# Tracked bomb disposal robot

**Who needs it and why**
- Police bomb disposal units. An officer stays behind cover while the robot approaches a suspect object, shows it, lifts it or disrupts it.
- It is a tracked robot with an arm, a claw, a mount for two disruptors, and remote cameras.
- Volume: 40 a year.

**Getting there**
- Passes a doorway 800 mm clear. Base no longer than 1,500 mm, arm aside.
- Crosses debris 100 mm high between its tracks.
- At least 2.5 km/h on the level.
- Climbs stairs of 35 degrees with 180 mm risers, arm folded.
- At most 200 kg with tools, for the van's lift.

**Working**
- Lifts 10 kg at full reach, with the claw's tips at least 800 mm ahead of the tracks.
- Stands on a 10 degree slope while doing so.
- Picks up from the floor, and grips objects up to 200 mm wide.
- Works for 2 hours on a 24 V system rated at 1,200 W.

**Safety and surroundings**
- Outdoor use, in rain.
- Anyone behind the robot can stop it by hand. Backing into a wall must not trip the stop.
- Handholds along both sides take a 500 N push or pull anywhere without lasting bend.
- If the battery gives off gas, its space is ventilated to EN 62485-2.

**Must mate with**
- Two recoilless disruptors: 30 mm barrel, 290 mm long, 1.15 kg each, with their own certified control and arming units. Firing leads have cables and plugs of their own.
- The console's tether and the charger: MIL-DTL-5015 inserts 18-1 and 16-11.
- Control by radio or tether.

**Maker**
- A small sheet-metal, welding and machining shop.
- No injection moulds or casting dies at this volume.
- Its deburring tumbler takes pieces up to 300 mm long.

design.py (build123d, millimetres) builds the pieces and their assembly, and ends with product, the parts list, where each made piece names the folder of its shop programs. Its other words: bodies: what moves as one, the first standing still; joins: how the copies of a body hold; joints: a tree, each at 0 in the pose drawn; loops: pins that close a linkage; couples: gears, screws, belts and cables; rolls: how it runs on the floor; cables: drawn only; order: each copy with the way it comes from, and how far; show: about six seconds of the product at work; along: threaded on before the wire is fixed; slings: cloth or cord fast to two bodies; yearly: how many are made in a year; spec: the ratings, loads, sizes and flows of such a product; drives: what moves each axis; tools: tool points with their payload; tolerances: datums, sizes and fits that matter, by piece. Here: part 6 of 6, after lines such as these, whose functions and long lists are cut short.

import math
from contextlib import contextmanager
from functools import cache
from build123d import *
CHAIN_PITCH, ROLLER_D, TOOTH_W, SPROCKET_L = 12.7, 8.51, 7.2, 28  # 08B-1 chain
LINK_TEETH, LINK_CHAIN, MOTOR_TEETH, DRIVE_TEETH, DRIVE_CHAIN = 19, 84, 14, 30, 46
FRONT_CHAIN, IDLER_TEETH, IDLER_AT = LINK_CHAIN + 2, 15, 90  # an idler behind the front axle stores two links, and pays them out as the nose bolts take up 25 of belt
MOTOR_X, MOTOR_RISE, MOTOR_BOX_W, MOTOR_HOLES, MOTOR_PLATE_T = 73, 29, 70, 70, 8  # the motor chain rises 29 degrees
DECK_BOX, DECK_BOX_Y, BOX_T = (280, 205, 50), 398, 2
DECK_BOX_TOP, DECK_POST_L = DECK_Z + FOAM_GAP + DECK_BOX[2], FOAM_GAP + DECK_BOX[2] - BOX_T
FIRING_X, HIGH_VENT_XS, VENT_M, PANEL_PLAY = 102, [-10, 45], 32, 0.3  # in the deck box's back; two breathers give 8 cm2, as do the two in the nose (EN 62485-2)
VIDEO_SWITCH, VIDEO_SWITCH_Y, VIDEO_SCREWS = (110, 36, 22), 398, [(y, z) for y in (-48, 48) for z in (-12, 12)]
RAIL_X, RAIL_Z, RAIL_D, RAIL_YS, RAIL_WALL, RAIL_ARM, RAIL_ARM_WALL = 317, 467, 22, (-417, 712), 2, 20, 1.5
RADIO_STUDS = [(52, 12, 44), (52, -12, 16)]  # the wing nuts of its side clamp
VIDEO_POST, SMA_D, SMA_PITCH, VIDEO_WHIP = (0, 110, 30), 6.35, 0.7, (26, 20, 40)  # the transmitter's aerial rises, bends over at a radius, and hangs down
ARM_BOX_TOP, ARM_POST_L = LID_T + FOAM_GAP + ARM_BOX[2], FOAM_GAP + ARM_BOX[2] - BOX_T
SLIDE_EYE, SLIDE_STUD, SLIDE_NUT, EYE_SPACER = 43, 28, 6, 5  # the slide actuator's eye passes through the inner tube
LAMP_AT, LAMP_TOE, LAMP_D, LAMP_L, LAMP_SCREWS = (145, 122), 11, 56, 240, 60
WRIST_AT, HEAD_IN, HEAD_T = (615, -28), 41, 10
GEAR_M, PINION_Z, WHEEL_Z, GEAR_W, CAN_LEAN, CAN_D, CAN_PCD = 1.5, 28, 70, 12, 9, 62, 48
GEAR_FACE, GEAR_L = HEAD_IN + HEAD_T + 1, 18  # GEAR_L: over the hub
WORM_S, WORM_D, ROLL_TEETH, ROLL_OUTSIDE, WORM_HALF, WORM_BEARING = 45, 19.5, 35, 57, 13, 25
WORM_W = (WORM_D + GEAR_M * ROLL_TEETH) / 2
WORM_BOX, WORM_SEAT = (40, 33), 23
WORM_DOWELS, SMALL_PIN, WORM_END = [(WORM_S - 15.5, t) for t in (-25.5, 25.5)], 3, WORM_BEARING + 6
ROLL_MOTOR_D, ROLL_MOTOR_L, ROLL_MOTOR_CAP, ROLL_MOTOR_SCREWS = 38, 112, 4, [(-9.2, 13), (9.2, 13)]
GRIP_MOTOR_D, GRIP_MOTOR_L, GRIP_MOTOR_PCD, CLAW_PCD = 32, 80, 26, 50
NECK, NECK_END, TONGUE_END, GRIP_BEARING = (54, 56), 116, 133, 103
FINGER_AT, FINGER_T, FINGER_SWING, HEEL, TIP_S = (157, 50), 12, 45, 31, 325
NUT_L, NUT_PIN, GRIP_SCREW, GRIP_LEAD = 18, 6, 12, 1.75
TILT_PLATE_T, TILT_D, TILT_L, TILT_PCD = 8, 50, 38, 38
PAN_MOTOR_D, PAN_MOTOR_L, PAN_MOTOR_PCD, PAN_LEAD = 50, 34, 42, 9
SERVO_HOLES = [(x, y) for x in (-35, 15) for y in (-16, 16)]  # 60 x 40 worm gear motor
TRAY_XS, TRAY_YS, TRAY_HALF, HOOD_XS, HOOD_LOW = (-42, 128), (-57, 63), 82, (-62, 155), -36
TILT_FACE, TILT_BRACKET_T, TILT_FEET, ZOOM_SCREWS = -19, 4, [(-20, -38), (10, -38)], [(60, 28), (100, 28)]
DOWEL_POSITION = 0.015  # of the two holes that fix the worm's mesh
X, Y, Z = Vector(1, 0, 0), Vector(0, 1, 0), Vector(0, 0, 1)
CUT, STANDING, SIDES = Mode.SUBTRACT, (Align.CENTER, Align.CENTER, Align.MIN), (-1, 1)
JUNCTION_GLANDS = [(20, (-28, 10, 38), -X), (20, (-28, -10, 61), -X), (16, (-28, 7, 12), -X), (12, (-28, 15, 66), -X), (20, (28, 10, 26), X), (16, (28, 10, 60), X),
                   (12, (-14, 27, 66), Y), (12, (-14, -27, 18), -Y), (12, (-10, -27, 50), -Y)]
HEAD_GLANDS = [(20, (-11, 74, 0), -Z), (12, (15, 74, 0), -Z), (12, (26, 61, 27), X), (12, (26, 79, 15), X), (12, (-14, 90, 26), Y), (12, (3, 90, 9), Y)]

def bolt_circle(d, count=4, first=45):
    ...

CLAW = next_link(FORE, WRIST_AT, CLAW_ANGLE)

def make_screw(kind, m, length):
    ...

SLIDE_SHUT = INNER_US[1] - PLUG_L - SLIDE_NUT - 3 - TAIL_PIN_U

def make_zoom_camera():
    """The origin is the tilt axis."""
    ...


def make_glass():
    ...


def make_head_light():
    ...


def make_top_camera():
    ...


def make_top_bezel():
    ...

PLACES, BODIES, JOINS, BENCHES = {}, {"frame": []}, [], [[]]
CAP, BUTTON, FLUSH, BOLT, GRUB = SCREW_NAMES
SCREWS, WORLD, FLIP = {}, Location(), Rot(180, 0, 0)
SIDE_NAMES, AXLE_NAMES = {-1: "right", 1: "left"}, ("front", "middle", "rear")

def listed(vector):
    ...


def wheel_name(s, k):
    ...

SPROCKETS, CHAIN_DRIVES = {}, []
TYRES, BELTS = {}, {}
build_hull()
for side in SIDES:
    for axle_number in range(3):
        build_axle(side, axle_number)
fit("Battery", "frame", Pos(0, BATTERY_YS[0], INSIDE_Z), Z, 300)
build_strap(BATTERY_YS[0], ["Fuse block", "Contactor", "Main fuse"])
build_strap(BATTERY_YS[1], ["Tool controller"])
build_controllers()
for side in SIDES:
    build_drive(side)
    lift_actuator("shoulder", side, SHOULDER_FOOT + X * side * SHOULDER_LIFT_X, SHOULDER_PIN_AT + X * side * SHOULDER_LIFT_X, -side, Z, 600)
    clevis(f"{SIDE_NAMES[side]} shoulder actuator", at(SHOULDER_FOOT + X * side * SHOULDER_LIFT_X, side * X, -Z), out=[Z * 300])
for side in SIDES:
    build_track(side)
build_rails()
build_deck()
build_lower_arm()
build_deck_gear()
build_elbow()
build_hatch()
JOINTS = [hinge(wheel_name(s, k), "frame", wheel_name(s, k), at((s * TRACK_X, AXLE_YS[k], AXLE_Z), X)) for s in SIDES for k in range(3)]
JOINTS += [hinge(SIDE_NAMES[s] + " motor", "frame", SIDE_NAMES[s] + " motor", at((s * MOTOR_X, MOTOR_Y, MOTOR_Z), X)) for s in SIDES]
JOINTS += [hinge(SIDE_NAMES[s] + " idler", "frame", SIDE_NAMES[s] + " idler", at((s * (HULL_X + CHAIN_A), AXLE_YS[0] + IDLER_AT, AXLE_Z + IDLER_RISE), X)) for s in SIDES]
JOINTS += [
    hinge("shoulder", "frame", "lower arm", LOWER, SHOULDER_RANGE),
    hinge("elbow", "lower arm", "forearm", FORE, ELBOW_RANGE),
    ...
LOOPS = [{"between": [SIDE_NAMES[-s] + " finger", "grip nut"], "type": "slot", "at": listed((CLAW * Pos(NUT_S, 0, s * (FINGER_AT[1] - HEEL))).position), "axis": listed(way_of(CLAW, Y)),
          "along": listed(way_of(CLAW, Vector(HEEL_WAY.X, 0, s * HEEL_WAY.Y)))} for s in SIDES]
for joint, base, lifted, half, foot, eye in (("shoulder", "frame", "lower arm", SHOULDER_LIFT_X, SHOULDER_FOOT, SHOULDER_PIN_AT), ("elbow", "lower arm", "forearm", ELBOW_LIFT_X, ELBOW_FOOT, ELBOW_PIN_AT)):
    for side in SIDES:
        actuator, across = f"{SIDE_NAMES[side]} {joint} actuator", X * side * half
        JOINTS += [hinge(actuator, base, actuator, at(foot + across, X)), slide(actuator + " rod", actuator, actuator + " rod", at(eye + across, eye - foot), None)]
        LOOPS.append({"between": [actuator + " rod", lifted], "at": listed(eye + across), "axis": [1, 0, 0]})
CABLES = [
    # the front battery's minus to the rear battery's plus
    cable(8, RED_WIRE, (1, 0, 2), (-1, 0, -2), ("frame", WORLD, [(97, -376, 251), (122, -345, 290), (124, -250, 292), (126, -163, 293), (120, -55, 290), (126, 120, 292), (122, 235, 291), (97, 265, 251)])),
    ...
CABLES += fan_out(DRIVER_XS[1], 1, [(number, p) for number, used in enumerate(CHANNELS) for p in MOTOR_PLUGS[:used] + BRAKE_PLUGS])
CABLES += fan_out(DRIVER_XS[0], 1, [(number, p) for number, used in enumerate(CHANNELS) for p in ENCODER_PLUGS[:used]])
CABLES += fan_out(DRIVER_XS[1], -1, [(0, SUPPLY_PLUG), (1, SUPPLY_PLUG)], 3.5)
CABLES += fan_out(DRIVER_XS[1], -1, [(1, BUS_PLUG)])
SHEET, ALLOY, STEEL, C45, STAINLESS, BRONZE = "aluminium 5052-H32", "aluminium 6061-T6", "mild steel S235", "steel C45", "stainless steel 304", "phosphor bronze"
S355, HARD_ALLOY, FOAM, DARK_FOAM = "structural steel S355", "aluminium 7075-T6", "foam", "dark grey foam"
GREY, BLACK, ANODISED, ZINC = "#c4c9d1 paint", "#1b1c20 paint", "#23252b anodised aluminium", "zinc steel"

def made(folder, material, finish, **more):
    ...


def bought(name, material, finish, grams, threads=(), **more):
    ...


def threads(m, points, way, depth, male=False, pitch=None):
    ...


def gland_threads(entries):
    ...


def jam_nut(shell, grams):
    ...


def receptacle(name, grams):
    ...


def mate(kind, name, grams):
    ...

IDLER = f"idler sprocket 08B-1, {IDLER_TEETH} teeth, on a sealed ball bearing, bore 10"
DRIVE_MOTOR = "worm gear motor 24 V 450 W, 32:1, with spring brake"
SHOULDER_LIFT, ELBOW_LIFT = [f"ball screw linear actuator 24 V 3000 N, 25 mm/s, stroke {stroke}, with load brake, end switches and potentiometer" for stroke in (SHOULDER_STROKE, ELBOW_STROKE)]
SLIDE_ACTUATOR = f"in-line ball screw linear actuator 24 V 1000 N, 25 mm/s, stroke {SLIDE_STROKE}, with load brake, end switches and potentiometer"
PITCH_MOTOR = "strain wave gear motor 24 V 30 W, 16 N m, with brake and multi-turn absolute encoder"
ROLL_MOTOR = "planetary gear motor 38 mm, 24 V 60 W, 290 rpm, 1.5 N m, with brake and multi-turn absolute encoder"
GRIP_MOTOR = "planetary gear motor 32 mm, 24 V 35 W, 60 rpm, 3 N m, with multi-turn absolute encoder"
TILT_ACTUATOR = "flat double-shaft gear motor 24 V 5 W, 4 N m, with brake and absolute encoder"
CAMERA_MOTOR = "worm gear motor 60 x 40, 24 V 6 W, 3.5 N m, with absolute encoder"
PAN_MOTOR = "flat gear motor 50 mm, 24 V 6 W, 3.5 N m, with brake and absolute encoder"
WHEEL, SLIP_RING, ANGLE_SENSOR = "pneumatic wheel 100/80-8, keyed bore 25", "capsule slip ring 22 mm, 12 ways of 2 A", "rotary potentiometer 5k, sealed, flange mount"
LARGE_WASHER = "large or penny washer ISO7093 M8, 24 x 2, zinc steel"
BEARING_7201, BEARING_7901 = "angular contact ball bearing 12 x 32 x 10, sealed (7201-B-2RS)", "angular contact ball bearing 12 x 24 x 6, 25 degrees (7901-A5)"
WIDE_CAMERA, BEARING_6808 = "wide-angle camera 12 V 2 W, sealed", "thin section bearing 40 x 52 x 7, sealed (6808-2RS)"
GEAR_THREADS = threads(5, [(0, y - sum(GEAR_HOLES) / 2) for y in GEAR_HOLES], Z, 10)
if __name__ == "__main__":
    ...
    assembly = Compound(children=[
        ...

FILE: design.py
        PLACES["Zoom camera"][0] * make_zoom_camera(),  # Zoom camera-1
        PLACES["Lens glass"][0] * make_glass(),  # Lens glass-1
        PLACES["Head light"][0] * make_head_light(),  # Head light-1
        PLACES["Top camera"][0] * make_top_camera(),  # Top camera-1
        PLACES["Top camera bezel"][0] * make_top_bezel(),  # Top camera bezel-1
        *[place * piece for piece in [make_screw(BOLT, 8, 16)] for place in PLACES["Bolt M8x16"]],  # Bolt M8x16
        *[place * piece for piece in [make_screw(BOLT, 8, 20)] for place in PLACES["Bolt M8x20"]],  # Bolt M8x20
        *[place * piece for piece in [make_screw(BOLT, 8, 40)] for place in PLACES["Bolt M8x40"]],  # Bolt M8x40
        *[place * piece for piece in [make_screw(BOLT, 10, 30)] for place in PLACES["Bolt M10x30"]],  # Bolt M10x30
        *[place * piece for piece in [make_screw(BOLT, 10, 45)] for place in PLACES["Bolt M10x45"]],  # Bolt M10x45
        PLACES["Bolt M12x25"][0] * make_screw(BOLT, 12, 25),  # Bolt M12x25-1
        *[place * piece for piece in [make_screw(BUTTON, 3, 8)] for place in PLACES["Button screw M3x8"]],  # Button screw M3x8
        *[place * piece for piece in [make_screw(BUTTON, 3, 10)] for place in PLACES["Button screw M3x10"]],  # Button screw M3x10
        *[place * piece for piece in [make_screw(BUTTON, 4, 6)] for place in PLACES["Button screw M4x6"]],  # Button screw M4x6
        *[place * piece for piece in [make_screw(BUTTON, 4, 8)] for place in PLACES["Button screw M4x8"]],  # Button screw M4x8
        *[place * piece for piece in [make_screw(BUTTON, 4, 10)] for place in PLACES["Button screw M4x10"]],  # Button screw M4x10
        *[place * piece for piece in [make_screw(BUTTON, 4, 16)] for place in PLACES["Button screw M4x16"]],  # Button screw M4x16
        *[place * piece for piece in [make_screw(BUTTON, 5, 10)] for place in PLACES["Button screw M5x10"]],  # Button screw M5x10
        *[place * piece for piece in [make_screw(BUTTON, 5, 12)] for place in PLACES["Button screw M5x12"]],  # Button screw M5x12
        *[place * piece for piece in [make_screw(BUTTON, 5, 16)] for place in PLACES["Button screw M5x16"]],  # Button screw M5x16
        *[place * piece for piece in [make_screw(BUTTON, 5, 35)] for place in PLACES["Button screw M5x35"]],  # Button screw M5x35
        *[place * piece for piece in [make_screw(BUTTON, 6, 8)] for place in PLACES["Button screw M6x8"]],  # Button screw M6x8
        *[place * piece for piece in [make_screw(BUTTON, 6, 12)] for place in PLACES["Button screw M6x12"]],  # Button screw M6x12
        *[place * piece for piece in [make_screw(BUTTON, 6, 16)] for place in PLACES["Button screw M6x16"]],  # Button screw M6x16
        *[place * piece for piece in [make_screw(BUTTON, 6, 20)] for place in PLACES["Button screw M6x20"]],  # Button screw M6x20
        *[place * piece for piece in [make_screw(CAP, 4, 10)] for place in PLACES["Cap screw M4x10"]],  # Cap screw M4x10
        *[place * piece for piece in [make_screw(CAP, 4, 16)] for place in PLACES["Cap screw M4x16"]],  # Cap screw M4x16
        *[place * piece for piece in [make_screw(CAP, 4, 20)] for place in PLACES["Cap screw M4x20"]],  # Cap screw M4x20
        *[place * piece for piece in [make_screw(CAP, 4, 25)] for place in PLACES["Cap screw M4x25"]],  # Cap screw M4x25
        *[place * piece for piece in [make_screw(CAP, 4, 35)] for place in PLACES["Cap screw M4x35"]],  # Cap screw M4x35
        *[place * piece for piece in [make_screw(CAP, 4, 40)] for place in PLACES["Cap screw M4x40"]],  # Cap screw M4x40
        *[place * piece for piece in [make_screw(CAP, 4, 80)] for place in PLACES["Cap screw M4x80"]],  # Cap screw M4x80
        *[place * piece for piece in [make_screw(CAP, 5, 12)] for place in PLACES["Cap screw M5x12"]],  # Cap screw M5x12
        *[place * piece for piece in [make_screw(CAP, 5, 16)] for place in PLACES["Cap screw M5x16"]],  # Cap screw M5x16
        *[place * piece for piece in [make_screw(CAP, 5, 25)] for place in PLACES["Cap screw M5x25"]],  # Cap screw M5x25
        *[place * piece for piece in [make_screw(CAP, 5, 30)] for place in PLACES["Cap screw M5x30"]],  # Cap screw M5x30
        *[place * piece for piece in [make_screw(CAP, 6, 35)] for place in PLACES["Cap screw M6x35"]],  # Cap screw M6x35
        *[place * piece for piece in [make_screw(CAP, 6, 40)] for place in PLACES["Cap screw M6x40"]],  # Cap screw M6x40
        *[place * piece for piece in [make_screw(CAP, 6, 50)] for place in PLACES["Cap screw M6x50"]],  # Cap screw M6x50
        *[place * piece for piece in [make_screw(FLUSH, 3, 12)] for place in PLACES["Countersunk screw M3x12"]],  # Countersunk screw M3x12
        *[place * piece for piece in [make_screw(FLUSH, 3, 20)] for place in PLACES["Countersunk screw M3x20"]],  # Countersunk screw M3x20
        *[place * piece for piece in [make_screw(FLUSH, 4, 12)] for place in PLACES["Countersunk screw M4x12"]],  # Countersunk screw M4x12
        *[place * piece for piece in [make_screw(FLUSH, 4, 16)] for place in PLACES["Countersunk screw M4x16"]],  # Countersunk screw M4x16
        *[place * piece for piece in [make_screw(FLUSH, 5, 12)] for place in PLACES["Countersunk screw M5x12"]],  # Countersunk screw M5x12
        *[place * piece for piece in [make_screw(GRUB, 4, 5)] for place in PLACES["Set screw M4x5"]],  # Set screw M4x5
        *[place * piece for piece in [make_screw(GRUB, 5, 8)] for place in PLACES["Set screw M5x8"]],  # Set screw M5x8
        *[place * piece for piece in [make_screw(GRUB, 6, 10)] for place in PLACES["Set screw M6x10"]],  # Set screw M6x10
        PLACES["Set screw M8x12"][0] * make_screw(GRUB, 8, 12),  # Set screw M8x12-1
    ])

product = {
    "name": "Tracked bomb disposal robot",
    "yearly": 40,
    "pieces": {
        "Hull tub": made("hull_tub", SHEET, GREY),
        "Bulkhead": made("bulkhead", SHEET, GREY),
        "Nose plate": made("nose_plate", SHEET, GREY),
        "Tail plate": made("tail_plate", SHEET, GREY),
        "Deck ledge": made("deck_ledge", ALLOY, GREY),
        "Slope ledge": made("slope_ledge", ALLOY, GREY),
        "Nose ledge": made("nose_ledge", ALLOY, GREY),
        "Tail ledge": made("tail_ledge", ALLOY, GREY),
        "Floor lug": made("floor_lug", ALLOY, GREY),
        "Front lid": made("front_lid", SHEET, GREY),
        "Deck": made("deck", SHEET, GREY),
        "Seam angle": made("seam_angle", ALLOY, GREY),
        "Seam gasket": made("seam_gasket", FOAM, DARK_FOAM),
        "Deck gasket": made("deck_gasket", FOAM, DARK_FOAM),
        "Slope gasket": made("slope_gasket", FOAM, DARK_FOAM),
        "Deck box gasket": made("deck_box_gasket", FOAM, DARK_FOAM),
        "Arm box gasket": made("arm_box_gasket", FOAM, DARK_FOAM),
        "Boot plate": made("boot_plate", SHEET, GREY),
        "Boot": made("boot", "rubber EPDM", "#26272b rubber"),
        "Deck box": made("deck_box", SHEET, GREY),
        "Control board": made("control_board", "FR4", "green plastic"),
        "Driver board": made("driver_board", "FR4", "green plastic"),
        "Battery stop": made("battery_stop", SHEET, GREY),
        "Battery strap": made("battery_strap", SHEET, "aluminium"),
        "Battery pad": made("battery_pad", FOAM, DARK_FOAM),
        "Shoulder cheek": made("shoulder_cheek", ALLOY, BLACK),
        "Rail": made("rail", S355, BLACK),
        "Rail arm": made("rail_arm", STEEL, BLACK),
        "Rear bar": made("rear_bar", STEEL, BLACK),
        "Rail post": made("rail_post", STEEL, BLACK),
        "Post sleeve": made("post_sleeve", STEEL, BLACK),
        "Whip sleeve": made("whip_sleeve", STEEL, ZINC),
        "Gear bracket": made("gear_bracket", ALLOY, BLACK),
        "Axle housing": made("axle_housing", ALLOY, "aluminium"),
        "Stub axle": made("stub_axle", C45, "blackened steel"),
        "Tension bracket": made("tension_bracket", STEEL, ZINC),
        "Motor bracket": made("motor_bracket", SHEET, "aluminium"),
        "Motor stay": made("motor_stay", ALLOY, "aluminium"),
        "Track belt": made("track_belt", "rubber NR", "#1a1a1c rubber"),
        "Cleat": made("cleat", "rubber NR", "#1a1a1c rubber"),
        "Track guide": made("track_guide", SHEET, "aluminium"),
        "Foot bar": made("foot_bar", ALLOY, BLACK),
        "Lock lug": made("lock_lug", ALLOY, BLACK),
        "Front chord": made("front_chord", ALLOY, BLACK),
        "Lower chord": made("lower_chord", ALLOY, BLACK),
        "Upper chord": made("upper_chord", ALLOY, BLACK),
        "Long strut": made("long_strut", ALLOY, BLACK),
        "Short strut": made("short_strut", ALLOY, BLACK),
        "Cross beam": made("cross_beam", ALLOY, BLACK),
        "Actuator lug": made("actuator_lug", ALLOY, BLACK),
        "Elbow eye": made("elbow_eye", ALLOY, BLACK),
        "Shoulder pin": made("shoulder_pin", STAINLESS, "stainless steel"),
        "Elbow pin": made("elbow_pin", STAINLESS, "stainless steel"),
        "Keeper": made("keeper", STAINLESS, "stainless steel"),
        "Clevis pin": made("clevis_pin", STAINLESS, "stainless steel"),
        "Tail pin": made("tail_pin", STAINLESS, "stainless steel"),
        "Arm box base": made("arm_box_base", SHEET, GREY),
        "Arm box": made("arm_box", SHEET, GREY),
        "Elbow bar": made("elbow_bar", ALLOY, BLACK),
        "Outer tube": made("outer_tube", ALLOY, BLACK),
        "Fore beam": made("fore_beam", ALLOY, BLACK),
        "Beam gusset": made("beam_gusset", ALLOY, BLACK),
        "Pan plate": made("pan_plate", ALLOY, BLACK),
        "Inner tube": made("inner_tube", ALLOY, ANODISED),
        "Slide pad": made("slide_pad", "acetal (POM)", "white plastic"),
        "Scraper": made("scraper", "PA12", "#1b1c20 plastic"),
        "Tube plug": made("tube_plug", ALLOY, "aluminium"),
        "Lamp shelf": made("lamp_shelf", SHEET, BLACK),
        "Head spacer": made("head_spacer", ALLOY, ANODISED),
        "Near cheek": made("near_cheek", ALLOY, ANODISED),
        "Far cheek": made("far_cheek", ALLOY, ANODISED),
        "Gear cover": made("gear_cover", "PA12", "#1b1c20 plastic"),
        "Pitch pinion": made("pitch_pinion", C45, "steel"),
        "Pitch wheel": made("pitch_wheel", C45, "steel"),
        "Plain trunnion": made("plain_trunnion", C45, "blackened steel"),
        "Keyed trunnion": made("keyed_trunnion", C45, "blackened steel"),
        "Wrist body": made("wrist_body", ALLOY, ANODISED),
        "Roll cap": made("roll_cap", ALLOY, ANODISED),
        "Worm housing": made("worm_housing", ALLOY, ANODISED),
        "Worm": made("worm", C45, "steel"),
        "Roll wheel": made("roll_wheel", BRONZE, "bronze"),
        "Roll spindle": made("roll_spindle", C45, "blackened steel"),
        "Claw neck": made("claw_neck", ALLOY, ANODISED),
        "Claw plate": made("claw_plate", ALLOY, ANODISED),
        "Claw block": made("claw_block", ALLOY, ANODISED),
        "Claw bridge": made("claw_bridge", ALLOY, ANODISED),
        "Grip screw": made("grip_screw", C45, "steel", threads=threads(GRIP_SCREW, [(0, 0, GRIP_BEARING + 20)], Z, 59, True)),
        "Grip nut": made("grip_nut", BRONZE, "bronze", threads=threads(GRIP_SCREW, [(-NUT_L / 2, 0, 0)], X, NUT_L)),
        "Finger": made("finger", HARD_ALLOY, ANODISED),
        "Finger bush": made("finger_bush", BRONZE, "bronze"),
        "Tip pad": made("tip_pad", "rubber NBR", "#f0eee6 rubber"),
        "Boom": made("boom", ALLOY, BLACK),
        "Boom sleeve": made("boom_sleeve", ALLOY, BLACK),
        "Tilt plate": made("tilt_plate", ALLOY, BLACK),
        "Tilt cover": made("tilt_cover", "PA12", "#1b1c20 plastic"),
        "Tool saddle": made("tool_saddle", ALLOY, ANODISED),
        "Tool cap": made("tool_cap", ALLOY, ANODISED),
        "Tie bar": made("tie_bar", ALLOY, ANODISED),
        "Sight cap": made("sight_cap", ALLOY, ANODISED),
        "Pan box": made("pan_box", ALLOY, "white paint"),
        "Camera post": made("camera_post", ALLOY, ANODISED),
        "Camera tray": made("camera_tray", SHEET, "#a4a9b2 paint"),
        "Camera hood": made("camera_hood", SHEET, "#a4a9b2 paint"),
        "Tilt bracket": made("tilt_bracket", SHEET, "aluminium"),
        "Lens ring": made("lens_ring", ALLOY, "aluminium"),
        "Lens gasket": made("lens_gasket", "rubber EPDM", "black rubber"),
        "Hood gasket": made("hood_gasket", FOAM, DARK_FOAM),
        "Camera well": made("camera_well", "PA12", "#1b1c20 plastic"),
        "Camera arm": made("camera_arm", ALLOY, ANODISED),
        "Stop guard": made("stop_guard", ALLOY, GREY),
        "Hatch": made("hatch", SHEET, GREY),
        "Battery rest": made("battery_rest", ALLOY, GREY),
        "Idler plate": made("idler_plate", SHEET, "aluminium"),
        "Lug bush": bought("wrapped composite bush 12 x 14 x 10", "steel", "tin-plated steel", 3),
        "Pivot bush": bought("flanged sintered bronze bush 20 x 24 x 20", "sintered bronze", "bronze", 21),
        "Wrist bush": bought("flanged sintered bronze bush 16 x 22 x 12", "sintered bronze", "bronze", 20),
        "Thrust washer": bought("PTFE thrust washer 16 x 24 x 1", "PTFE", "white plastic", 0.5),
        "Wing nut": {"bought": "DIN315 M6"},
        "Carriage bolt": bought("carriage bolt M8 x 30, DIN 603, class 8.8, zinc plated", "steel", ZINC, 16.5, threads(8, [(0, 0, -6.25)], -Z, 23.75, True)),
        "Washer M8": {"bought": "ISO7089 M8"},
        "Nose washer": bought(LARGE_WASHER, "steel", ZINC, 6.2),
        "Shoulder shim": bought("shim ring 20 x 28 x 1, steel, DIN 988", "steel", "steel", 2.4),
        "Wrist shim": bought("shim ring 16 x 22 x 1, steel, DIN 988, from a set in steps of 0.1", "steel", "steel", 1.4),
        "Pad shim": bought("shim ring 12.2 x 30 x 0.4, from a set in steps of 0.05", "stainless steel", "stainless steel", 1.9),
        "Hub washer": bought("heavy washer DIN 7349, 17 x 40 x 6, zinc steel", "steel", ZINC, 48),
        "Penny washer": bought("large or penny washer M5, 20 x 1.2, zinc steel", "steel", ZINC, 2.8),
        "Grip washer": bought(LARGE_WASHER, "steel", ZINC, 6.2),
        "Eye spacer": bought("nylon spacer 13 x 24 x 5", "PA6", "white plastic", 1.8),
        "Idler spacer": bought("spacer sleeve 10.2 x 16 x 10.5, zinc steel", "steel", ZINC, 10),
        "Idler washer": bought("large or penny washer ISO7093 M10, 30 x 2.5, zinc steel", "steel", ZINC, 12),
        "Lock nut M4": {"bought": "ISO10511 M4"},
        "Lock nut M5": {"bought": "ISO7040 M5"},
        "Lock nut M6": {"bought": "ISO7040 M6"},
        "Lock nut M8": {"bought": "ISO7040 M8"},
        "Lock nut M10": {"bought": "ISO7040 M10"},
        "Lock nut M16": {"bought": "ISO7040 M16"},
        "Thin nut M12": {"bought": "ISO4035 M12"},
        "Panel nut M12": bought("panel nut M12 x 1", "brass", "nickel", 2, threads(12, [(0, 0)], Z, 2.5, pitch=1)),
        "Panel nut M16": bought("panel nut M16 x 1.5", "brass", "nickel", 3, threads(16, [(0, 0)], Z, 3, pitch=1.5)),
        "Panel nut M20": bought("panel nut M20 x 1.5", "brass", "nickel", 6, threads(20, [(0, 0)], Z, 4, pitch=1.5)),
        "Panel nut M22": bought("panel nut M22 x 1.5", "brass", "nickel", 8, threads(22, [(0, 0)], Z, 4, pitch=1.5)),
        "Panel nut M32": bought("panel nut M32 x 1.5", "brass", "nickel", 11, threads(32, [(0, 0)], Z, 4, pitch=1.5)),
        "Jam nut 14": jam_nut(14, 3),
        "Jam nut 16": jam_nut(16, 3),
        "Jam nut 18": jam_nut(18, 4),
        "Jam nut 20": jam_nut(20, 4),
        "Jam nut 22": jam_nut(22, 5),
        "Clinch nut M3": {"bought": "CLINCH M3"},
        "Clinch nut M4": {"bought": "CLINCH M4"},
        "Clinch nut M6": {"bought": "CLINCH M6"},
        "Rivet nut": bought("blind rivet nut M5, flat head, sheet 0.5-3, steel", "steel", ZINC, 2, threads(5, [(0, 0, -4.3)], -Z, 5.5), set=True),
        "Clinch stud": {"bought": "STUD M4x12"},
        "Board standoff": {"bought": "STANDOFF M3x10"},
        "Deck box standoff": bought("hexagon standoff M4 x 50, female-female", "brass", "brass", 13, threads(4, [(0, 0)], Z, DECK_POST_L)),
        "Arm box standoff": bought("hexagon standoff M4 x 60, female-female", "brass", "brass", 15, threads(4, [(0, 0)], Z, ARM_POST_L)),
        "Heel pin": {"bought": "ISO2338 6x22"},
        "Roll pin": {"bought": "ISO2338 4x8"},
        "Housing dowel": {"bought": "ISO2338 3x8"},
        "Grip pin": {"bought": "ISO2338 3x16"},
        "Pin clip": {"bought": "DIN6799 9"},
        "Axle circlip": bought("shaft circlip DIN 471 25 x 1.2, groove 23.9 x 1.3", "spring steel", "blackened steel", 1.8, flexible=True),
        "Spindle circlip": bought("shaft circlip DIN 471 40 x 1.75, groove 37.5 x 1.85", "spring steel", "blackened steel", 6, flexible=True),
        "Axle key": bought("parallel key DIN6885 A 8 x 7 x 50, steel C45", C45, "steel", 21),
        "Motor key": bought("parallel key DIN6885 A 6 x 6 x 25, steel C45", C45, "steel", 6.7),
        "Wheel key": bought("parallel key DIN6885 AB 5 x 5 x 18, steel C45", C45, "steel", 3.4),
        "Pinion key": bought("parallel key DIN6885 A 4 x 4 x 16, steel C45", C45, "steel", 1.9),
        "Axle seal": bought("rotary shaft seal 32 x 52 x 7, type A, nbr", "rubber", "black rubber", 20),
        "Tilt seal": bought("rotary shaft seal 8 x 12 x 3, nbr", "rubber", "black rubber", 0.5),
        "Rivet": bought("blind rivet 5 x 14, large flange, aluminium, grip 8 to 10", "aluminium", "bright aluminium", 1.1, set=True),
        "Post plug": bought("tube end plug for tube 25 x 25 x 2", "LDPE", "black plastic", 3),
        "Tube cap": bought("tube end plug for tube 60 x 60 x 3", "LDPE", "black plastic", 14),
        "Rail plug": bought("tube end plug for round tube 22 x 2", "LDPE", "black plastic", 2),
        "Cable tie": bought("cable tie 200 x 4.8", "PA6", "white plastic", 1),
        "Tie mount": bought("self-adhesive mount 19 x 19 with cable tie", "PA6", "white plastic", 2),
        "Cable clamp": bought("block clamp for an 11 mm cable, polyamide", "PA6", "#e8e8e0 plastic", 20),
        "Boot tie": bought("cable tie 200 x 4.8", "PA6", "black plastic", 1),
        "Motor tie": bought("cable tie 250 x 4.8", "PA6", "white plastic", 1.3),
        "Side grommet": bought("rubber grommet for a 50 mm hole, 50 x 44, 4 mm panel", "rubber", "black rubber", 6, flexible=True),
        "Middle grommet": bought("rubber grommet for a 76 mm hole, 76 x 70, 4 mm panel", "rubber", "black rubber", 9, flexible=True),
        "Lead grommet": bought("rubber grommet for a 12 mm hole, 12 x 8, 3 mm panel", "rubber", "black rubber", 1, flexible=True),
        "Oil plug": bought("blind rubber grommet for a 20 mm hole, 4 mm panel", "rubber", "black rubber", 2, flexible=True),
        "Breather": bought("hooded breather M32 x 1.5 with stainless gauze, 4 cm2 free, IP54", "PA6", "black plastic", 18, threads(VENT_M, [(0, 0, 0)], -Z, 10, True, 1.5)),
        "Small gland": {"bought": "GLAND M12", "finish": "black plastic"},
        "Cable gland": {"bought": "GLAND M16", "finish": "black plastic"},
        "Large gland": bought("cable gland M20 x 1.5, cable 7 to 13 mm, nylon, IP68", "PA6", "light grey plastic", 13, threads(20, [(0, 0, 0)], -Z, 8, True, 1.5)),
        "Bearing 6205 outer ring": {"bought": "BEARING 6205"},
        "Bearing 6205 inner ring": {"bought": "BEARING 6205"},
        "Bearing 7201 outer ring": bought(BEARING_7201, "bearing steel", "ground steel", 26),
        "Bearing 7201 inner ring": bought(BEARING_7201, "bearing steel", "ground steel", 11),
        "Bearing 7901 outer ring": bought(BEARING_7901, "bearing steel", "ground steel", 7),
        "Bearing 7901 inner ring": bought(BEARING_7901, "bearing steel", "ground steel", 4),
        "Bearing 6804 outer ring": {"bought": "BEARING 6804"},
        "Bearing 6804 inner ring": {"bought": "BEARING 6804"},
        "Bearing 6808 outer ring": bought(BEARING_6808, "bearing steel", "ground steel", 19),
        "Bearing 6808 inner ring": bought(BEARING_6808, "bearing steel", "ground steel", 13),
        "Rim": bought(WHEEL, "steel", "white paint", 1250),
        "Tyre": bought(WHEEL, "rubber", "#1a1a1c rubber", 1350),
        "Axle sprocket": bought("sprocket 08B-1, 19 teeth, keyed bore 25", C45, "blackened steel", 580, threads(6, [(15.8, 0, SPROCKET_L / 2)], X, 14.2)),
        "Drive sprocket": bought("sprocket 08B-1, 30 teeth, keyed bore 25", C45, "blackened steel", 970, threads(6, [(15.8, 0, SPROCKET_L / 2)], X, 14.2)),
        "Motor sprocket": bought("sprocket 08B-1, 14 teeth, keyed bore 20", C45, "blackened steel", 280, threads(6, [(12.8, 0, SPROCKET_L / 2)], X, 7.7)),
        "Idler": bought(IDLER, C45, "blackened steel", 145),
        "Idler hub": bought(IDLER, "bearing steel", "ground steel", 10),
        "Axle chain": bought(f"roller chain 08B-1, simplex, {LINK_CHAIN} pitches", "steel", "steel", 735),
        "Front chain": bought(f"roller chain 08B-1, simplex, {FRONT_CHAIN} pitches", "steel", "steel", 752),
        "Motor chain": bought(f"roller chain 08B-1, simplex, {DRIVE_CHAIN} pitches", "steel", "steel", 400),
        "Drive motor": bought(DRIVE_MOTOR, "aluminium", "dark grey paint", 6200, [t for s in SIDES for t in threads(8, [(a * MOTOR_HOLES / 2, b * MOTOR_HOLES / 2, s * MOTOR_BOX_W / 2) for a in SIDES for b in SIDES], -s * Z, 16)]),
        "Drive shaft": bought(DRIVE_MOTOR, "steel", "steel", 295),
        "Shoulder actuator": bought(SHOULDER_LIFT, "aluminium", "aluminium", 1700),
        "Shoulder actuator motor": bought(SHOULDER_LIFT, "steel", "brass", 900),
        "Shoulder actuator rod": bought(SHOULDER_LIFT, "stainless steel", "stainless steel", 900),
        "Elbow actuator": bought(ELBOW_LIFT, "aluminium", "aluminium", 1350),
        "Elbow actuator motor": bought(ELBOW_LIFT, "steel", "brass", 900),
        "Elbow actuator rod": bought(ELBOW_LIFT, "stainless steel", "stainless steel", 650),
        "Slide actuator": bought(SLIDE_ACTUATOR, "aluminium", "aluminium", 1500),
        "Slide actuator rod": bought(SLIDE_ACTUATOR, "stainless steel", "stainless steel", 450, threads(12, [(0, 0, SLIDE_SHUT)], Z, SLIDE_STUD, True)),
        "Pitch motor": bought(PITCH_MOTOR, "aluminium", BLACK, 820, threads(4, bolt_circle(CAN_PCD), -Z, 10)),
        "Pitch motor shaft": bought(PITCH_MOTOR, "steel", "steel", 60, threads(5, [(0, 0, GEAR_FACE - HEAD_IN + GEAR_L)], -Z, 12)),
        "Roll motor": bought(ROLL_MOTOR, "steel", BLACK, 506, threads(4, [(-x, y) for x, y in ROLL_MOTOR_SCREWS], -Z, 10)),
        "Roll motor cap": bought(ROLL_MOTOR, "aluminium", "bright aluminium", 14),
        "Roll motor shaft": bought(ROLL_MOTOR, "steel", "steel", 13),
        "Grip motor": bought(GRIP_MOTOR, "steel", "steel", 290, threads(3, bolt_circle(GRIP_MOTOR_PCD, 4, 0), -Z, 7)),

        "Grip motor shaft": bought(GRIP_MOTOR, "steel", "steel", 7),
        "Slip ring": bought(SLIP_RING, "ABS", "black plastic", 20),
        "Slip ring rotor": bought(SLIP_RING, "ABS", "black plastic", 4),
        "Tilt actuator": bought(TILT_ACTUATOR, "aluminium", "#55585e paint", 280, threads(4, bolt_circle(TILT_PCD), Z, 9)),
        "Tilt shaft": bought(TILT_ACTUATOR, "stainless steel", "stainless steel", 148),
        "Camera motor": bought(CAMERA_MOTOR, "zinc", "zinc", 340, threads(4, SERVO_HOLES, -Z, 10)),
        "Camera motor shaft": bought(CAMERA_MOTOR, "steel", "steel", 22),
        "Pan motor": bought(PAN_MOTOR, "aluminium", "aluminium", 250, threads(3, bolt_circle(PAN_MOTOR_PCD), -Z, 10)),
        "Pan motor shaft": bought(PAN_MOTOR, "steel", "steel", 22),
        "Angle sensor": bought(ANGLE_SENSOR, "aluminium", "aluminium", 70),
        "Angle sensor shaft": bought(ANGLE_SENSOR, "stainless steel", "stainless steel", 5),
        "Battery": bought("sealed lead battery 12 V 55 Ah", "ABS", "dark grey plastic", 17000),
        "Drive controller": bought("two-channel motor controller 24 V, 2 x 60 A", "aluminium", "black paint", 320),
        "Lift controller": bought("two-channel motor controller 24 V, 2 x 32 A", "aluminium", "black paint", 130),
        "Contactor": bought("sealed contactor 24 V 150 A", "PA6", "black plastic", 300),
        "Main fuse": bought("fuse holder with 125 A fuse", "PA6", "black plastic", 90),
        "Fuse block": bought("fuse block 24 V with minus bus and cover: 60, 20, 15 and 7.5 A fuses", "PA6", "black plastic", 160),
        "Tool controller": bought("two-channel disruptor control unit 24 V, certified, keyed from the console", "aluminium", "black paint", 250),
        "Arming unit": bought("two-channel safe and arm unit with key, certified, sealed, shunted while safe", "aluminium", BLACK, 95),
        "Converter": bought("DC converter 24 V to 12 V 5 A, sealed", "aluminium", "aluminium", 120),
        "Video switch": bought("video switch 12 V 2 W, four cameras with their supply to two outputs, RS-485", "aluminium", "black paint", 110, threads(3, VIDEO_SCREWS, Z, 8)),
        "Elbow socket": receptacle("Elbow", 45),
        "Elbow plug": mate("circular plug with cable clamp", "Elbow", 80),
        "Arm socket": receptacle("Arm", 33),
        "Arm plug": mate("circular plug with cable clamp", "Arm", 58),
        "Camera socket": receptacle("Camera", 40),
        "Camera plug": mate("circular plug with cable clamp", "Camera", 70),
        "Firing socket": receptacle("Firing", 22),
        "Firing plug": mate("circular plug with cable clamp", "Firing", 40),
        "Tether socket": receptacle("Tether", 30),
        "Tether cap": mate("screw cap for circular receptacle", "Tether", 16),
        "Charger socket": receptacle("Charger", 26),
        "Charger cap": mate("screw cap for circular receptacle", "Charger", 14),
        "Stop button": bought("emergency stop button 22 mm, 40 mm head, twist release, 2 NC, IP67 with its panel seal", "PA6", "red plastic", 60, threads(22, [(0, 0, 0)], -Z, 47, True, 1.5)),
        "Pilot lamp": bought("indicator lamp M12 x 1 with two leads, red LED, 24 V 20 mA", "brass", "red plastic", 10, threads(12, [(0, 0, 0)], -Z, 24, True, 1)),
        "Isolator": bought("battery isolator switch 24 V 150 A, IP67 with its panel seal", "PA6", "red plastic", 110, threads(22, [(0, 0, 0)], -Z, 55, True, 1.5)),
        "Horn": bought("horn loudspeaker 8 ohm 15 W", "aluminium", "#8a6426 paint", 620, GEAR_THREADS),
        "Radio": bought("control radio 12 V 8 W, sealed", "aluminium", BLACK, 650, GEAR_THREADS + threads(6, RADIO_STUDS, X, 14, True)),
        "Video transmitter": bought("video transmitter 12 V 10 W, sealed", "aluminium", "#b9bdc4 paint", 420, GEAR_THREADS + threads(SMA_D, [VIDEO_POST], Y, 7, True, SMA_PITCH)),
        "Whip aerial": bought("whip aerial 1.2 m on spring foot", "stainless steel", BLACK, 140, threads(8, [(0, 0, -RAIL_ARM + 2)], -Z, 13, True)),
        "Video aerial": bought("flexible half-wave whip aerial 1.2 GHz on an SMA plug", "brass", "black plastic", 9, threads(SMA_D, [(0, 0, 0)], Z, 7, pitch=SMA_PITCH)),
        "Arm lamp": bought("tubular camera with ring lamp 12 V 6 W, sealed", "aluminium", "white paint", 520, threads(5, [(s * LAMP_SCREWS / 2, 0, -32) for s in SIDES], Z, 10)),
        "Junction box": bought("junction box with 60 plug-in terminals at 2.5 mm pitch, 24 V 4 A, sealed", "ABS", "black plastic", 120, threads(4, [(-16, s * 16) for s in SIDES], Z, 8) + gland_threads(JUNCTION_GLANDS)),
        "Head junction box": bought("junction box with 36 plug-in terminals at 2.5 mm pitch, 24 V 4 A, sealed", "ABS", "black plastic", 115, gland_threads(HEAD_GLANDS)),
        "Disruptor": bought("recoilless water disruptor, certified unit", "stainless steel", "#25262b paint", 1150),
        "Laser sight": bought("laser sight 12 V 1 mW", "aluminium", "#3b3d42 paint", 30),
        "Aiming camera": bought("aiming camera 12 V 1 W, sealed", "aluminium", BLACK, 45, threads(4, [(0, 0, s * 9) for s in SIDES], Y, 8)),
        "Zoom camera": bought("zoom camera block 12 V 4 W", "steel", BLACK, 290, threads(4, [(x, TRAY_YS[0] + BOX_T, t) for x, t in ZOOM_SCREWS], Y, 8)),
        "Lens glass": bought("glass window 60 x 3", "glass", "clear", 21),
        "Head light": bought("LED panel lamp 12 V 3 W, sealed", "aluminium", "#d5d8dc paint", 50, threads(32, [(0, 0, 0)], -Z, 24, True, 1.5)),
        "Top camera": bought(WIDE_CAMERA, "aluminium", BLACK, 260, threads(4, [(s * 20, 0, 0) for s in SIDES], Y, 8)),
        "Top camera bezel": bought(WIDE_CAMERA, "aluminium", "aluminium", 20),
        **{name: {"bought": size} for name, size in SCREWS.items()},
    },
    "bodies": BODIES,
    "joins": JOINS,
    "joints": JOINTS,
    "loops": LOOPS,
    "couples": CHAIN_DRIVES + [
        {"follows": "pitch pinion", "drive": "wrist pitch", "ratio": -WHEEL_Z / PINION_Z, "between": ["Pitch pinion-1", "Pitch wheel-1"]},
        {"follows": "worm", "drive": "claw roll", "ratio": -ROLL_TEETH, "between": ["Worm-1", "Roll wheel-1"]},
        {"follows": "grip screw", "drive": "grip", "ratio": -360 / GRIP_LEAD, "between": ["Grip screw-1", "Grip nut-1"]},
    ],
    "rolls": {"along": [0, -1, 0], "wheels": [[wheel_name(s, 2), TYRES[wheel_name(s, 2)]] for s in SIDES]},
    "slings": [[f"Boot-{k}", "frame", f"{SIDE_NAMES[s]} shoulder actuator"] for k, s in enumerate(SIDES, 1)],  # moulded gaiters, each clamped to the deck and gripping its actuator's tube
    "drives": [
        *[{"joint": wheel_name(s, 2), "by": [f"Drive motor-{k}", f"Drive shaft-{k}"], "rated": 67, "peak": 161, "speed": 270, "brake": True} for k, s in enumerate(SIDES, 1)],  # 1.4 N m at 25 A, through 32:1 and 14:30 at 70%
        # Shoulder and elbow each have two actuators side by side on one channel; one is named, and the rating is that of both
        {"joint": "shoulder", "by": ["Shoulder actuator-1", "Shoulder actuator rod-1"], "rated": 1200, "peak": 1560, "speed": 4.3, "brake": True},  # 2 x 3000 N on a lever of 205 to 335 mm
        {"joint": "elbow", "by": ["Elbow actuator-1", "Elbow actuator rod-1"], "rated": 330, "peak": 430, "speed": 5.6, "brake": True},  # 2 x 3000 N on a lever of 55 to 255 mm, 115 at the controller's stop; the angle sensor holds the speed down on the short lever
        {"joint": "extension", "by": ["Slide actuator-1", "Slide actuator rod-1"], "rated": 1000, "peak": 1300, "speed": 25, "brake": True},
        {"joint": "wrist pitch", "by": ["Pitch motor-1", "Pitch motor shaft-1"], "rated": 39, "peak": 68, "speed": 15, "brake": True},
        {"joint": "claw roll", "by": ["Roll motor-1", "Roll motor shaft-1"], "rated": 20, "peak": 35, "speed": 48, "brake": True},
        {"joint": "grip", "by": ["Grip motor-1", "Grip motor shaft-1"], "rated": 2400, "peak": 3600, "speed": 1.75, "brake": True},
        {"joint": "tool tilt", "by": ["Tilt actuator-1", "Tilt shaft-1"], "rated": 4, "peak": 9, "speed": 20, "brake": True},
        {"joint": "camera pan", "by": ["Pan motor-1", "Pan motor shaft-1"], "rated": 3.5, "peak": 6, "speed": 20, "brake": True},
        {"joint": "camera tilt", "by": ["Camera motor-1", "Camera motor shaft-1"], "rated": 3.5, "peak": 6, "speed": 15, "brake": True},
    ],
    "tools": [{"on": "Claw plate-1", "at": listed((CLAW * Pos(FINGER_AT[0] + 100, 0)).position), "payload_kg": 10}],
    "tolerances": {
        "Wrist body": {"features": [{"at": [s, WORM_SEAT - 2, t], "d": SMALL_PIN, "size": "H7", "position": DOWEL_POSITION} for s, t in WORM_DOWELS]},
        "Worm housing": {"features": [{"at": [s - WORM_S, WORM_SEAT - WORM_W + 2, t], "d": SMALL_PIN, "size": "H7", "position": DOWEL_POSITION} for s, t in WORM_DOWELS]},
    },
    "cables": CABLES,
    "order": BENCHES[0],
    "show": [
        {"move": {"roll": 500, "camera pan": 50}, "seconds": 1.2},
        {"move": {"shoulder": -26, "elbow": -4, "extension": 250, "wrist pitch": -8, "tool tilt": 100, "grip": 22, "camera pan": 0, "camera tilt": -22}, "seconds": 2},
        {"move": {"grip": 5}, "seconds": 0.8},
        {"move": {"shoulder": 25, "elbow": -20, "extension": 0, "wrist pitch": 20, "claw roll": 90, "camera tilt": 10}, "seconds": 2},
    ],
    "spec": {"grams": 152300, "volts": 24, "watts": 1200, "run_hours": 2, "use": "outdoor"},
}
